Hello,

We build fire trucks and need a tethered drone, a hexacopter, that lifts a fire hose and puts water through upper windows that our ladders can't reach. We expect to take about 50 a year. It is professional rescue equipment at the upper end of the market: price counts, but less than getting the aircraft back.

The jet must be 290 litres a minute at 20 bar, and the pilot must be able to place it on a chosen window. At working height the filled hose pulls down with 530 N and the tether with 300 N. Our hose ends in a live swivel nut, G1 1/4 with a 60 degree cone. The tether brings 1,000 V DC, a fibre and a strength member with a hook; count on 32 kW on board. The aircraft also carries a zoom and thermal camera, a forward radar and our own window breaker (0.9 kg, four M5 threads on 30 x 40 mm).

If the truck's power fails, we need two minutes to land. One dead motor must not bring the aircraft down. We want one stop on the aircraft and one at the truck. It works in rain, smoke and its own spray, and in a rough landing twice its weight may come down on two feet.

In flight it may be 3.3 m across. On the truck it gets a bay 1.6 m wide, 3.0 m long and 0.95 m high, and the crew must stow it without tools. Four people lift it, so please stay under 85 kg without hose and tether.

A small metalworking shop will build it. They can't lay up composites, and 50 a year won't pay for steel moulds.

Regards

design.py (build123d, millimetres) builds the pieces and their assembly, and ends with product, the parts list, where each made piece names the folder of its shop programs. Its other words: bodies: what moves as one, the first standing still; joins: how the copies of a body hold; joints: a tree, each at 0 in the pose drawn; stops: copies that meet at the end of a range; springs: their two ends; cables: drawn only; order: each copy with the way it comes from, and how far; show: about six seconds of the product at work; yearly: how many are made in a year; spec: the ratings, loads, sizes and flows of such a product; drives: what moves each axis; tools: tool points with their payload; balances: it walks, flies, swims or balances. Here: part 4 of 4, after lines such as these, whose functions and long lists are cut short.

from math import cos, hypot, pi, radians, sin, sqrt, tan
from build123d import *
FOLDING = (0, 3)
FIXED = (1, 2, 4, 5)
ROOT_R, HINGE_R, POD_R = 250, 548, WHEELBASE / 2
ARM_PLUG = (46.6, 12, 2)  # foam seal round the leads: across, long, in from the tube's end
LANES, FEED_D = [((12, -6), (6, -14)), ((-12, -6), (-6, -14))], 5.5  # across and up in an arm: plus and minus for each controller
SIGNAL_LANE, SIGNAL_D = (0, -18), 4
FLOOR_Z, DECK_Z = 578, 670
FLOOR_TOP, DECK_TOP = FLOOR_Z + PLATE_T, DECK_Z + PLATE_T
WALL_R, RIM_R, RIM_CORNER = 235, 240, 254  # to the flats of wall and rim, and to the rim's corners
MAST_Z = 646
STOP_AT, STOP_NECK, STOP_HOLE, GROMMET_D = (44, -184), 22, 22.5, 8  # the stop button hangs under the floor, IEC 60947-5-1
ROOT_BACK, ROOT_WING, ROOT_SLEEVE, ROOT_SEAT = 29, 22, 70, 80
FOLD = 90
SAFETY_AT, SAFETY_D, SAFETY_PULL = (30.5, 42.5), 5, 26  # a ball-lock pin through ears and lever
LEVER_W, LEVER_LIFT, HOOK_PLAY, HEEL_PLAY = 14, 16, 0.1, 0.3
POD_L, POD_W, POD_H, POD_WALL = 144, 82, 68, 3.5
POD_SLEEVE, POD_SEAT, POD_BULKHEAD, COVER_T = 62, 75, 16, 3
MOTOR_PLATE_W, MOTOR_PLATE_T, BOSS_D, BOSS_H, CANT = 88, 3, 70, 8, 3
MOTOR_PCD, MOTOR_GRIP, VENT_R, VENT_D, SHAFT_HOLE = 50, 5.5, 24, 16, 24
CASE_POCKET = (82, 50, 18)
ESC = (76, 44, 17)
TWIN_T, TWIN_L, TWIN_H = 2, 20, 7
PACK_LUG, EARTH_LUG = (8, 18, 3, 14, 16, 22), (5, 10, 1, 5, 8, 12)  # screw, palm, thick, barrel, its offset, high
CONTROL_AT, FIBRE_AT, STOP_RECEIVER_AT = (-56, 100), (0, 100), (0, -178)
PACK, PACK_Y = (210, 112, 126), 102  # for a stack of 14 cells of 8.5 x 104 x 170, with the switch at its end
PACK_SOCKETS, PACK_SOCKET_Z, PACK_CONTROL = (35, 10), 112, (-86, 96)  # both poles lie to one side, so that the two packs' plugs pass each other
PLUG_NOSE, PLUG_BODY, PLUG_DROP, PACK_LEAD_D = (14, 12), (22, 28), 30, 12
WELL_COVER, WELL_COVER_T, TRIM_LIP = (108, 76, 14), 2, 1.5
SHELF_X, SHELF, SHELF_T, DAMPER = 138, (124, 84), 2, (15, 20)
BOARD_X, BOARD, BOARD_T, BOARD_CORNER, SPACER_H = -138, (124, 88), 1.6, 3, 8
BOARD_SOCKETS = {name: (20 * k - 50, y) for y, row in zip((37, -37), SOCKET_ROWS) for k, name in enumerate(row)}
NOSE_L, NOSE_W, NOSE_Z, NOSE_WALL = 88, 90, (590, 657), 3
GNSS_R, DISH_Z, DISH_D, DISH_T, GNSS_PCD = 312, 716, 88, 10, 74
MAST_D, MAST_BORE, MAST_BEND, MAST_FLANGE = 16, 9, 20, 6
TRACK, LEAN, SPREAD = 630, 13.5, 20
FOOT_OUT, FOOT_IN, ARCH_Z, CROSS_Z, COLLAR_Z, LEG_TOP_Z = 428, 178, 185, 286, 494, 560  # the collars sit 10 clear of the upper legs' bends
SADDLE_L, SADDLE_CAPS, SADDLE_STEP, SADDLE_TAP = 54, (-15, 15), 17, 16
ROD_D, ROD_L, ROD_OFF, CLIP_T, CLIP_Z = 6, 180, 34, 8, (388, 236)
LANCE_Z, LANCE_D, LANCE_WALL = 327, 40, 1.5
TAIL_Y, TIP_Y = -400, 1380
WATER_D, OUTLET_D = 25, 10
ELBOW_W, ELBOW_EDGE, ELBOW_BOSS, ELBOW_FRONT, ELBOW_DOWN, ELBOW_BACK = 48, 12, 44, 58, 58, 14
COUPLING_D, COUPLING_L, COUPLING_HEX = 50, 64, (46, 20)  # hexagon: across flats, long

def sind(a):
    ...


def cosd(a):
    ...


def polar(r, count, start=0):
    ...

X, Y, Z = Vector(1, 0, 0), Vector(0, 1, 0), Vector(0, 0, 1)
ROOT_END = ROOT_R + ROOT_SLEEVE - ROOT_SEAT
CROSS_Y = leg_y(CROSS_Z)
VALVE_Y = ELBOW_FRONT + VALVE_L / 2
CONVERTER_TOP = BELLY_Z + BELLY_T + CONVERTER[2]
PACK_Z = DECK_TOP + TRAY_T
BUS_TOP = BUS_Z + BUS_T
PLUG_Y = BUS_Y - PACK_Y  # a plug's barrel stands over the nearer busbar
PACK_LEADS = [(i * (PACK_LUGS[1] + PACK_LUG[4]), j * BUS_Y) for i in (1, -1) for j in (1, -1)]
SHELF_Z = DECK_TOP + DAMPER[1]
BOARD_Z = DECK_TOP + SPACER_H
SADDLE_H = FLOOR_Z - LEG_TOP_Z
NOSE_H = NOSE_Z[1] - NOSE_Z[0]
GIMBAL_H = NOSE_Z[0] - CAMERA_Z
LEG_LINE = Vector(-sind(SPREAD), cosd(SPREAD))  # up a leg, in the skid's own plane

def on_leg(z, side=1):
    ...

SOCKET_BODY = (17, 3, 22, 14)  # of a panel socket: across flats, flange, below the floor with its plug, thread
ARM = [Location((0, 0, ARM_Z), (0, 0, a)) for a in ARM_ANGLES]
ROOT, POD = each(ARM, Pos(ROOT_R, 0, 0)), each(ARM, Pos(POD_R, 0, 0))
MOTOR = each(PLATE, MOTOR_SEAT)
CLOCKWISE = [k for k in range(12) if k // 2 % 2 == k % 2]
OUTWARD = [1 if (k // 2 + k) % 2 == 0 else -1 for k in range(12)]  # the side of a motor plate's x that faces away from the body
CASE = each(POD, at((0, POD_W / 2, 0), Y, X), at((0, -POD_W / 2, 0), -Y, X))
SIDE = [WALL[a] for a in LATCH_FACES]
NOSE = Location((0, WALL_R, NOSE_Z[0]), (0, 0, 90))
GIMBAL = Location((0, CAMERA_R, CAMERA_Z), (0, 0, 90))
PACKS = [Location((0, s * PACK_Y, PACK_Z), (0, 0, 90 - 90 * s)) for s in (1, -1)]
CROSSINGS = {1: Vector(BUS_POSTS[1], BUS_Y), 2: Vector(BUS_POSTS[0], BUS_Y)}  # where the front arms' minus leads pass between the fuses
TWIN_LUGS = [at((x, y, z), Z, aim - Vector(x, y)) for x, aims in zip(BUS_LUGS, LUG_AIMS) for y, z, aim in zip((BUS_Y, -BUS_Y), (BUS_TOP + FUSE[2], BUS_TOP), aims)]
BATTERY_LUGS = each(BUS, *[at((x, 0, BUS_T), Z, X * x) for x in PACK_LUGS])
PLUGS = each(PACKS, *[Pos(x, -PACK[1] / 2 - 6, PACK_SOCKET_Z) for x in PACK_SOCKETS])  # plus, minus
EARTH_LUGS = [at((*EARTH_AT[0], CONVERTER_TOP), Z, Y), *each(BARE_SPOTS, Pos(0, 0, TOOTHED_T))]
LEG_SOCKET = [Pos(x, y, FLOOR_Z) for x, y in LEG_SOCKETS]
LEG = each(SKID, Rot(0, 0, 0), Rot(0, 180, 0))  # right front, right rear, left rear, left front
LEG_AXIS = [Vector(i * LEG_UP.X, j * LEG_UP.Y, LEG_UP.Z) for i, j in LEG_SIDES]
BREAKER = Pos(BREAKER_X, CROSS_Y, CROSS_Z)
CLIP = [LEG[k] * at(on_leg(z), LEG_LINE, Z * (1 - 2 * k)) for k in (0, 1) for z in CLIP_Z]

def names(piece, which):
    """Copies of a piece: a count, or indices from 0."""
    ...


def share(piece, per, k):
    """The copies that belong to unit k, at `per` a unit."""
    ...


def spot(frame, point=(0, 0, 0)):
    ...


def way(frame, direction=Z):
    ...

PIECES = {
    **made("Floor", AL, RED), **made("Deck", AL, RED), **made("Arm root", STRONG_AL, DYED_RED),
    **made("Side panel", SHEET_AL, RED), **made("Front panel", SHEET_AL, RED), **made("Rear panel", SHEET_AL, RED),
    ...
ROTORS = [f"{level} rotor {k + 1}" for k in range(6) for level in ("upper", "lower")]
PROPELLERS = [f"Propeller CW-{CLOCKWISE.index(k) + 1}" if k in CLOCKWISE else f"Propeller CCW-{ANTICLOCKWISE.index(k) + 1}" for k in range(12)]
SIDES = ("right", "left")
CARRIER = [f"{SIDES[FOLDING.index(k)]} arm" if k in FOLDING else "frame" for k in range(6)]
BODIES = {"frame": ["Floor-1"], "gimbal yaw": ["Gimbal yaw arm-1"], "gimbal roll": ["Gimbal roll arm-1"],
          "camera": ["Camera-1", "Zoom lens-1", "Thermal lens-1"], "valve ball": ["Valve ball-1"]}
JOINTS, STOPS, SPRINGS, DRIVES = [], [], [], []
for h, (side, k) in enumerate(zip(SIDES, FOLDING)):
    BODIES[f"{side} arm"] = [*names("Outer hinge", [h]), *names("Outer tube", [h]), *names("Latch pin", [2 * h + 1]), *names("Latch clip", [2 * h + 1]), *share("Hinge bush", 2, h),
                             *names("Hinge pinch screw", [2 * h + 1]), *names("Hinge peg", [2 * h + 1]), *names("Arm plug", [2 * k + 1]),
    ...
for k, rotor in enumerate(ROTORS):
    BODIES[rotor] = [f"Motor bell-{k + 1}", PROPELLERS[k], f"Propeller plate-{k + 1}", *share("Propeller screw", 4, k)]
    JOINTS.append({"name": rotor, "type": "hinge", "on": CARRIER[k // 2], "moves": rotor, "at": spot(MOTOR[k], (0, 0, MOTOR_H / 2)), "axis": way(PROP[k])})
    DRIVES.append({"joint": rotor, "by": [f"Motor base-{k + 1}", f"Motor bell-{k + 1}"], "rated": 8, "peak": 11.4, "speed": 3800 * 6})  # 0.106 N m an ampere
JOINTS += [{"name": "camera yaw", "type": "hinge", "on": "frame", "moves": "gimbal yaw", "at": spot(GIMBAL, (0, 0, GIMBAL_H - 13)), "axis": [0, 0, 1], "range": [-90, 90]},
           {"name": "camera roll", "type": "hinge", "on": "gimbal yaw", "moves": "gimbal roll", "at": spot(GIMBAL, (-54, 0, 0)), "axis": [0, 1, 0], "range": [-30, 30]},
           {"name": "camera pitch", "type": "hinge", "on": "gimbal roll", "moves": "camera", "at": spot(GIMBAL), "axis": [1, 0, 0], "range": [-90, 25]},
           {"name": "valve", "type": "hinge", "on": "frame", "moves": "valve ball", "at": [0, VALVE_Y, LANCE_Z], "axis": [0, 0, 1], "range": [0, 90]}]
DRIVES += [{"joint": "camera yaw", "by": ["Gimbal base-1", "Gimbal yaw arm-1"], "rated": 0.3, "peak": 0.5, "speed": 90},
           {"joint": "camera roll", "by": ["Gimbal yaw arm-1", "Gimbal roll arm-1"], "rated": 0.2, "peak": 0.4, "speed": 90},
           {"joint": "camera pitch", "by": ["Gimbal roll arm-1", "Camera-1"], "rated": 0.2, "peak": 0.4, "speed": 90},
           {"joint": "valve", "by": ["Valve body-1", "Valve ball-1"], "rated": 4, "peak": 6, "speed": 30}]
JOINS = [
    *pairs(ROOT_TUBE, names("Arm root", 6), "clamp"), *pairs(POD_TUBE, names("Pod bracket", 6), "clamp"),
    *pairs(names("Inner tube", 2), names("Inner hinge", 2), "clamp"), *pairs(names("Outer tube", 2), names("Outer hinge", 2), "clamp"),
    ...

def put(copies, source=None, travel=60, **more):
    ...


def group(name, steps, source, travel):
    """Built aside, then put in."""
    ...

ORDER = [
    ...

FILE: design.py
    *[put(share("Lance screw", 2, k), path=[[0, 0, 30], [0, 1200 * s, 0]]) for k, s in enumerate((1, -1))],
    put("Hose sling-1", path=[[0, 0, -100], [0, 24, 0], [0, 0, -200]]), put(names("Sling screw", 4), -Z, 20),

    put("Canopy gasket-1", Z, 120), *group("canopy", [put("Canopy-1"), put(names("Vent hood", 4), Z, 40)], Z, 160),
    # the latches are screwed on open, before the canopy; drawn shut, they follow it
    *[step for k, frame in enumerate(SIDE) for step in (put(f"Canopy latch-{k + 1}", way(frame), 30), put(share("Latch screw", 2, k), way(frame), 20))],
    *[step for k in range(12) for step in (put(PROPELLERS[k], way(MOTOR[k]), 40), put(f"Propeller plate-{k + 1}", way(MOTOR[k]), 20),
                                           put(share("Propeller screw", 4, k), way(MOTOR[k]), 35))],
]

# Supply and signals
#   Load: 75 kg, 530 N of hose, 300 N of tether and the jet's 315 N take 1600 N of thrust: 3010 rpm, 7.1 N m a rotor, 29 kW.
#     Full thrust, at 3800 rpm, is 1.6 times that and takes 59 kW; the bus then sinks to 49 V and each pack gives 315 A.
#   Tether, 1000 V DC 34 A with earth and a fibre: the truck's contactor, which its insulation monitor opens, to the converter's socket.
#     The tether itself is the truck's. Earth leads of 6 mm2 bond the converter's case to the floor, and the floor to the lance's elbow.
#   Bus, 57 V: the converter (560 A, bolted to the busbars) and both packs (400 A each, leads of 50 mm2). The packs float on the bus,
#     so they take the rotors' braking current and any surge. On loss of the tether they give two and a half minutes for a landing.
#   Each pod has a 225 A fuse on the plus bar: it carries full thrust and clears a short, and the controllers limit an overload.
#     Each of the twelve controllers: a red and a black silicone lead of 8 mm2 (43 A in hover, 100 A peak),
#     three phase leads of 6 mm2 to its motor, and an opto-coupled PWM pair of its own from the flight controller, in one cable an arm.
#     The controllers brake their rotors electrically. The motors have no holding brakes or encoders.
#   Stop: converter and packs each feed the bus only while their own enable loop is closed. All three loops run through the stop button
#     under the floor, whose key is the main switch, and through the stop receiver, which the truck's guarded stop button trips.
#     The button's two normally open contacts, in the same cable, ground the Remote pins of the two 12 V modules: that cuts gimbal, valve
#     and window breaker. Only the flight controller stays on, until the packs' control plugs are pulled.
#   The board is fed from each pack's fused tap, over a suppressor, and a fuse for each of its four modules (36 to 160 V in). It gives
#     5 V 2 A twice, one from each pack, to the flight controller's two inputs, and to nothing else;
#     12 V 3.3 A to radio, satellite receiver, fibre converter, stop receiver, camera and radar (29 W), each over a resettable fuse;
#     12 V 3.3 A, apart, to the window breaker and the valve (30 W).
#   CAN 1, 250 kbit/s, stays inside: converter, packs, satellite receiver, radio, fibre converter. CAN 2, 125 kbit/s: camera, radar, breaker, valve.
#   Video: Ethernet from the camera to the fibre converter, and fibre from there to the tether's socket.
#   Coaxial leads: receiver to both satellite antennas, radio to both rod antennas. Leads to the landing gear plug in under the floor.
#   Each cable is one line here, whatever its cores, and the plugs of the signal leads are left out

WORLD = Location()
RED_LEAD, BLACK_LEAD, EARTH_LEAD = "red rubber", "black rubber", "green rubber"
SLACK_PITCH = 76  # leads are laid in a helix before a fold, and pay out as it opens
BOARD_TOP = BOARD_Z + BOARD_T
CHANNEL_Z = PACK_Z + PACK_SOCKET_Z  # signal leads pass between the packs, clear of the power leads


def stop(frame, point, direction, body="frame"):
    return [body, spot(frame, point), way(frame, Vector(direction).normalized())]


def cable(d, finish, *through):
    return {"d": d, "finish": finish, "through": list(through)}


def along_arm(k, lane):
    """From the body's corner to the pod's bulkhead."""
    y, z = lane
    stops = [stop(ARM[k], (ROOT_R - ROOT_BACK - 6, y, z), X)]
    if k in FOLDING:
        start, first = Vector(0, y, z), ROOT_END + ARM_PLUG[1] + ARM_PLUG[2]
        stops.append(stop(ARM[k], (first, y, z), X))
        for q in range(1, 12):
            p = start.rotate(Axis.X, 90 * q)
            stops.append(stop(ARM[k], tuple(p + X * (first + (q + 1) * SLACK_PITCH / 4)), X + X.cross(p) * (2 * pi / SLACK_PITCH)))
        stops += [stop(ARM[k], (HINGE_R - 24, y, z), X), stop(ARM[k], (HINGE_R + 24, y, z), X, CARRIER[k])]
    return stops + [stop(POD[k], (POD_BULKHEAD - POD_L / 2 - 2, y, z), X, CARRIER[k])]


def on_controller(m, x, y, leaving=False):
    return stop(CASE[m], (x, y, CASE_POCKET[2] - ESC[2]), -Z if leaving else Z, CARRIER[m // 2])


def on_lug(lug, sizes, direction):
    return stop(lug, (sizes[4], 0, sizes[5]), direction)


def feed(m, pole):
    """From its lug, over the other busbar if that lies in the way, over the converter's edge, and along the arm."""
    k, across = m // 2, 3 - 6 * (m % 2)
    lug, (y, z) = TWIN_LUGS[2 * k + pole], LANES[m % 2][pole]
    stops = [stop(lug, (TWIN_L, across, TWIN_H / 2), X)]
    if pole == 1 and k in CROSSINGS:
        stops.append(stop(WORLD, tuple(CROSSINGS[k] + X * -across + Z * (BUS_TOP + 7)), Y))
    if k in FIXED:
        stops += [stop(lug, (70, across, TWIN_H / 2), X)] * (pole == 0) + [stop(ARM[k], (160, y, z + 14), X - Z * 0.15)]
    socket = (2, 12)[pole if m % 2 == 0 else 1 - pole]
    return cable(FEED_D, (RED_LEAD, BLACK_LEAD)[pole], *stops, *along_arm(k, (y, z)), on_controller(m, -24, socket))


def phase(m, n):
    x, y = polar(2.5, 3)[n]
    return cable(4, ("red rubber", "black rubber", "blue rubber")[n], on_controller(m, 24, 8 * (n - 1), True),
                 *[stop(MOTOR[m], (OUTWARD[m] * (VENT_R + 0.5) + x, y, z), Z, CARRIER[m // 2]) for z in (-BOSS_H - 2, 23)])


def via(p, direction):
    return stop(WORLD, tuple(p), direction)


def from_board(socket):
    x, y = BOARD_SOCKETS[socket]
    return via((BOARD_X + x, y, BOARD_TOP), Z)


def on_module(x, y, h):
    return (SHELF_X + x, y, SHELF_Z + SHELF_T + h + 3)


def through_deck(start, x, y, heading, high):
    """On from a stop, over, down through a window of the deck, and away under it."""
    a, b, away = Vector(*start[1][:2], high), Vector(x, y, high), X.rotate(Axis.Z, heading)
    return [start, via((a + b) / 2, b - a), via((x, y, DECK_TOP + 3), -Z), via(Vector(x, y, DECK_Z - 10) + away * 16, away)]


def from_board_down(socket, x, y, heading):
    return through_deck(from_board(socket), x, y, heading, BOARD_TOP + 42)


def channel(y, z=CHANNEL_Z, heading=1):
    return [via((heading * x, y, z), heading * X) for x in (-60, 50)]


def to_shelf(socket, end, y):
    x = BOARD_X + BOARD_SOCKETS[socket][0]
    return [from_board(socket), via((x * 0.8, -22, CHANNEL_Z - 34), X + Z), *channel(y), via(end, -Z)]


def throttle(k):
    """From the flight controller through the window that is nearest the arm."""
    start, x, y, heading = [(-4, 166, 72, -20), (-10, 146, 86, 100), (-28, -150, 90, 80), (-34, -168, -70, 170), (-22, -150, -88, 280), (-16, 146, -86, 260)][k]
    stops = [via(on_module(start, 0, 28), Z)]
    if x < 0:
        stops += channel(12 - 4 * k, CHANNEL_Z + 6, -1) + [via((x * 0.85, y * 0.4, CHANNEL_Z - 14), (-1, y / 60, -0.8))] + through_deck(stops[0], x, y, heading, 0)[2:]
    else:
        stops = through_deck(stops[0], x, y, heading, CHANNEL_Z - 30)
    return cable(SIGNAL_D, "grey rubber", *stops, *along_arm(k, SIGNAL_LANE), on_controller(2 * k, -27, -13))


def down_leg(k, side):
    """Along the outside of a leg, past its collar: side is 1 on the outer face and -1 on the inner."""
    out, across = Z * (1 - 2 * (k % 2)) * side, Vector(cosd(SPREAD), sind(SPREAD))
    return [stop(LEG[k], tuple(on_leg(COLLAR_Z) + LEG_LINE * s + (out - across) * 15), -LEG_LINE) for s in (14, -28)]


def floor_socket(k, end):
    """The inner end of a socket in the floor, or its plug below."""
    return stop(LEG_SOCKET[k], (0, 0, (SOCKET_BODY[3], -SOCKET_BODY[2])[end]), -Z)


def battery_lead(p, pole):
    """From the plug's barrel down through the well's cover; each pack has one lead that crosses to the other bar."""
    return cable(PACK_LEAD_D, (RED_LEAD, BLACK_LEAD)[pole], stop(PLUGS[2 * p + pole], (0, PLUG_Y + PACK[1] / 2 + 6, -PLUG_DROP), -Z),
                 via((*PACK_LEADS[2 * p + pole], DECK_TOP + TRIM_LIP + WELL_COVER_T), -Z), on_lug(BATTERY_LUGS[2 * pole + 1 - p], PACK_LUG, -Z))


def on_pack(p):
    return stop(PACKS[p], (PACK_CONTROL[0], 8 - PACK[1] / 2, PACK_CONTROL[1]), Y)


def into_nose(x, z):
    return [via((x - 40, 176, z + 14), (1, 0.6, -0.2)), via((x, WALL_R - 12, z), Y)]


STOP_TOP, FIBRE_TOP = DECK_TOP + 19, CONVERTER_TOP + 15
CABLES = [
    *[feed(m, pole) for m in range(12) for pole in (0, 1)], *[phase(m, n) for m in range(12) for n in range(3)],
    *[battery_lead(p, pole) for p in (0, 1) for pole in (0, 1)],
    cable(4, EARTH_LEAD, on_lug(EARTH_LUGS[0], EARTH_LUG, Z), stop(EARTH_LUGS[0], (-22, 0, 30), -X), stop(EARTH_LUGS[0], (-68, 0, -4), -Z), on_lug(EARTH_LUGS[1], EARTH_LUG, -Z)),
    cable(4, EARTH_LEAD, on_lug(EARTH_LUGS[2], EARTH_LUG, Z), via((-120, -196, FLOOR_Z - 36), -X), *down_leg(2, -1),
          via((-224, 26 - CROSS_Y, CROSS_Z + 44), -LEG_AXIS[2]), via((-194, 20 - CROSS_Y, CROSS_Z + 14), X), via((-70, 17 - CROSS_Y, CROSS_Z + 6), X),
          via((-22, 70 - CROSS_Y, LANCE_Z - 6), Y), via((-22, -100, LANCE_Z - 6), Y), via((-54, -34, LANCE_Z - 6), Y), on_lug(EARTH_LUGS[3], EARTH_LUG, -Z)),
    *[throttle(k) for k in range(6)],
    *[cable(SIGNAL_D, "grey rubber", on_controller(2 * k, -21, -13, True), on_controller(2 * k + 1, -21, -13)) for k in range(6)],
    cable(4, BLACK_LEAD, *to_shelf("flight A", on_module(-48, 0, 28), 8)), cable(4, BLACK_LEAD, *to_shelf("flight B", on_module(-42, 0, 28), 0)),
    cable(4, BLACK_LEAD, *to_shelf("receiver", on_module(16, 20, 16), 4)), cable(4, BLACK_LEAD, *to_shelf("radio", on_module(16, -20, 20), -4)),
    cable(4, BLACK_LEAD, from_board("pack 1"), via((-87, 20, CHANNEL_Z - 38), Z), on_pack(0)),
    cable(4, BLACK_LEAD, from_board("pack 2"), *channel(-8), on_pack(1)),
    cable(4, BLACK_LEAD, *from_board_down("converter", -136, 76, 20), via((-74, 97, CONVERTER_TOP + 30), X), via((*CONTROL_AT, CONVERTER_TOP + 6), -Z)),
    cable(4, BLACK_LEAD, *from_board_down("fibre", -138, 64, 10), via((-30, 92, FIBRE_TOP + 18), X), via((-12, FIBRE_AT[1], FIBRE_TOP), -Z)),
    cable(4, "yellow rubber", from_board("stop"), via((-120, -62, STOP_TOP + 24), -Y), via((-118, -140, STOP_TOP + 10), -Y), via((-84, -172, STOP_TOP + 10), X),
          via((-28, STOP_RECEIVER_AT[1], STOP_TOP + 16), X), via((-12, STOP_RECEIVER_AT[1], STOP_TOP), -Z)),
    cable(4, "yellow rubber", via((12, STOP_RECEIVER_AT[1], STOP_TOP), Z), via((28, -181, STOP_TOP + 16), X), via((*STOP_AT, STOP_TOP), -Z), via((*STOP_AT, FLOOR_TOP + 42), -Z)),
    cable(4, BLACK_LEAD, *from_board_down("radar", -142, 86, 45), *into_nose(-6, 636), stop(NOSE, (NOSE_L - 14, 0, NOSE_H / 2), X), stop(NOSE, (NOSE_L, 0, NOSE_H / 2), X)),
    cable(4, BLACK_LEAD, *from_board_down("camera", -138, 82, 40), *into_nose(2, 630), stop(GIMBAL, (0, 0, GIMBAL_H + 8), -Z), stop(GIMBAL, (0, 0, GIMBAL_H), -Z)),
    cable(4, "blue rubber", via((10, FIBRE_AT[1], FIBRE_TOP), Z), via((9, 118, FIBRE_TOP + 16), Y), via((-3, WALL_R - 10, 626), Y),
          stop(GIMBAL, (0, 4, GIMBAL_H + 8), -Z), stop(GIMBAL, (0, 4, GIMBAL_H), -Z)),
    cable(2, "yellow rubber", via((54, FIBRE_AT[1], CONVERTER_TOP), Z), via((38, FIBRE_AT[1], FIBRE_TOP + 16), -X), via((22, FIBRE_AT[1], FIBRE_TOP), -Z)),
    cable(2.5, BLACK_LEAD, *through_deck(via(on_module(30, 20, 16), Z), 140, 80, 135, 734), via((44, 180, 656), (-1, 0.7, -0.1)), via((4, WALL_R - 10, 641), Y),
          via((0, GNSS_R - 14, 641), Y), via((0, GNSS_R, NOSE_Z[1]), Z), via((0, GNSS_R, DISH_Z + DISH_T), Z)),
    cable(2.5, BLACK_LEAD, *through_deck(via(on_module(38, 20, 16), Z), 140, -80, 225, 746), via((30, -166, 656), (-1, -0.7, -0.1)), via((0, 10 - WALL_R, MAST_Z), -Y),
          via((0, MAST_BEND - GNSS_R, MAST_Z), -Y), via((0, -GNSS_R, MAST_Z + MAST_BEND), Z), via((0, -GNSS_R, DISH_Z + DISH_T), Z)),
    *[cable(2.5, BLACK_LEAD, *through_deck(via(on_module(28 + 8 * k, -20, 20), Z), 158, 82 * s, 100 * s, 740), floor_socket(k, 0)) for k, s in enumerate((1, -1))],
    *[cable(2.5, BLACK_LEAD, floor_socket(k, 1), via((176, 188 * s, FLOOR_Z - 52), (1, 0.7 * s, -0.1)), *down_leg(k, 1),
            stop(CLIP[2 * k], (ROD_OFF, 0, CLIP_T / 2 + 24), -Z), stop(CLIP[2 * k], (ROD_OFF, 0, CLIP_T / 2 + 8), -Z)) for k, s in enumerate((1, -1))],
    cable(4, BLACK_LEAD, *from_board_down("lance", -162, 82, 80), floor_socket(2, 0)),
    cable(4, BLACK_LEAD, floor_socket(2, 1), via((-154, 192, FLOOR_Z - 48), (-0.6, 1, -0.2)), *down_leg(3, -1), via((-224, CROSS_Y - 26, CROSS_Z + 44), -LEG_AXIS[3]),
          via((-194, CROSS_Y - 20, CROSS_Z + 14), X), stop(BREAKER, (-SADDLE_L / 2, -12, SADDLE_H + 8), X)),
    cable(3, BLACK_LEAD, stop(BREAKER, (SADDLE_L / 2, -18, SADDLE_H + 8), X), via((-46, CROSS_Y - 45, 300), -Y),
          via((-10, VALVE_Y + 60, LANCE_Z - 42), -Y), via((-10, VALVE_Y + 25, LANCE_Z - 42), -Y)),
]


def spin(turns):
    return {rotor: 360 * turns * (-1 if k in CLOCKWISE else 1) for k, rotor in enumerate(ROTORS)}


def both(joint, value):
    return {f"{side} {joint}": value for side in SIDES}


product = {
    "name": "Tethered firefighting hexacopter", "yearly": 50, "balances": True,
    "pieces": PIECES, "bodies": BODIES, "joins": JOINS, "joints": JOINTS, "stops": STOPS, "springs": SPRINGS, "drives": DRIVES,
    "cables": CABLES, "order": ORDER,
    "tools": [{"on": "Hose coupling-1", "at": [0, 0, LANCE_Z - ELBOW_DOWN - COUPLING_L], "payload_kg": 54}],
    "show": [{"move": {**both("safety", SAFETY_PULL), "valve": 90}, "seconds": 0.3}, {"move": both("latch", LEVER_LIFT), "seconds": 0.2},
             {"move": both("fold", FOLD), "seconds": 0.9}, {"move": both("fold", 0), "seconds": 0.9},
             {"move": both("latch", 0), "seconds": 0.2}, {"move": both("safety", 0), "seconds": 0.3},
             {"move": {**spin(2), "camera yaw": 60, "camera pitch": -45, "camera roll": 15}, "seconds": 1.3, "steady": True},
             {"move": {**spin(5), "camera yaw": -45, "camera pitch": -20, "camera roll": -15}, "seconds": 1.3, "steady": True},
             {"move": {**spin(9), "camera yaw": 0, "camera pitch": 0, "camera roll": 0, "valve": 0}, "seconds": 1.4, "steady": True}],
    "spec": {
        "grams": 75000,
        "volts": 57, "watts": 32000, "mates": [["Hose coupling-1", "G1 1/4"]],
        "flows": [{"of": "water", "bar": 20, "in": [0, 0, LANCE_Z - ELBOW_DOWN - COUPLING_L + 3], "out": [0, TIP_Y - 3, LANCE_Z],
                   "open": {"valve": 0}, "shut": {"valve": 90}, "bore": OUTLET_D}],
        "loads": [{"on": "Hose coupling-1", "newtons": 530, "way": [0, 0, -1]}, {"on": "Tether eye-1", "newtons": 300, "way": [0, 0, -1]},
                  {"on": "Nozzle-1", "newtons": 315, "way": [0, -1, 0]}, {"in": "Lance tube-1", "bar": 20}]},
}
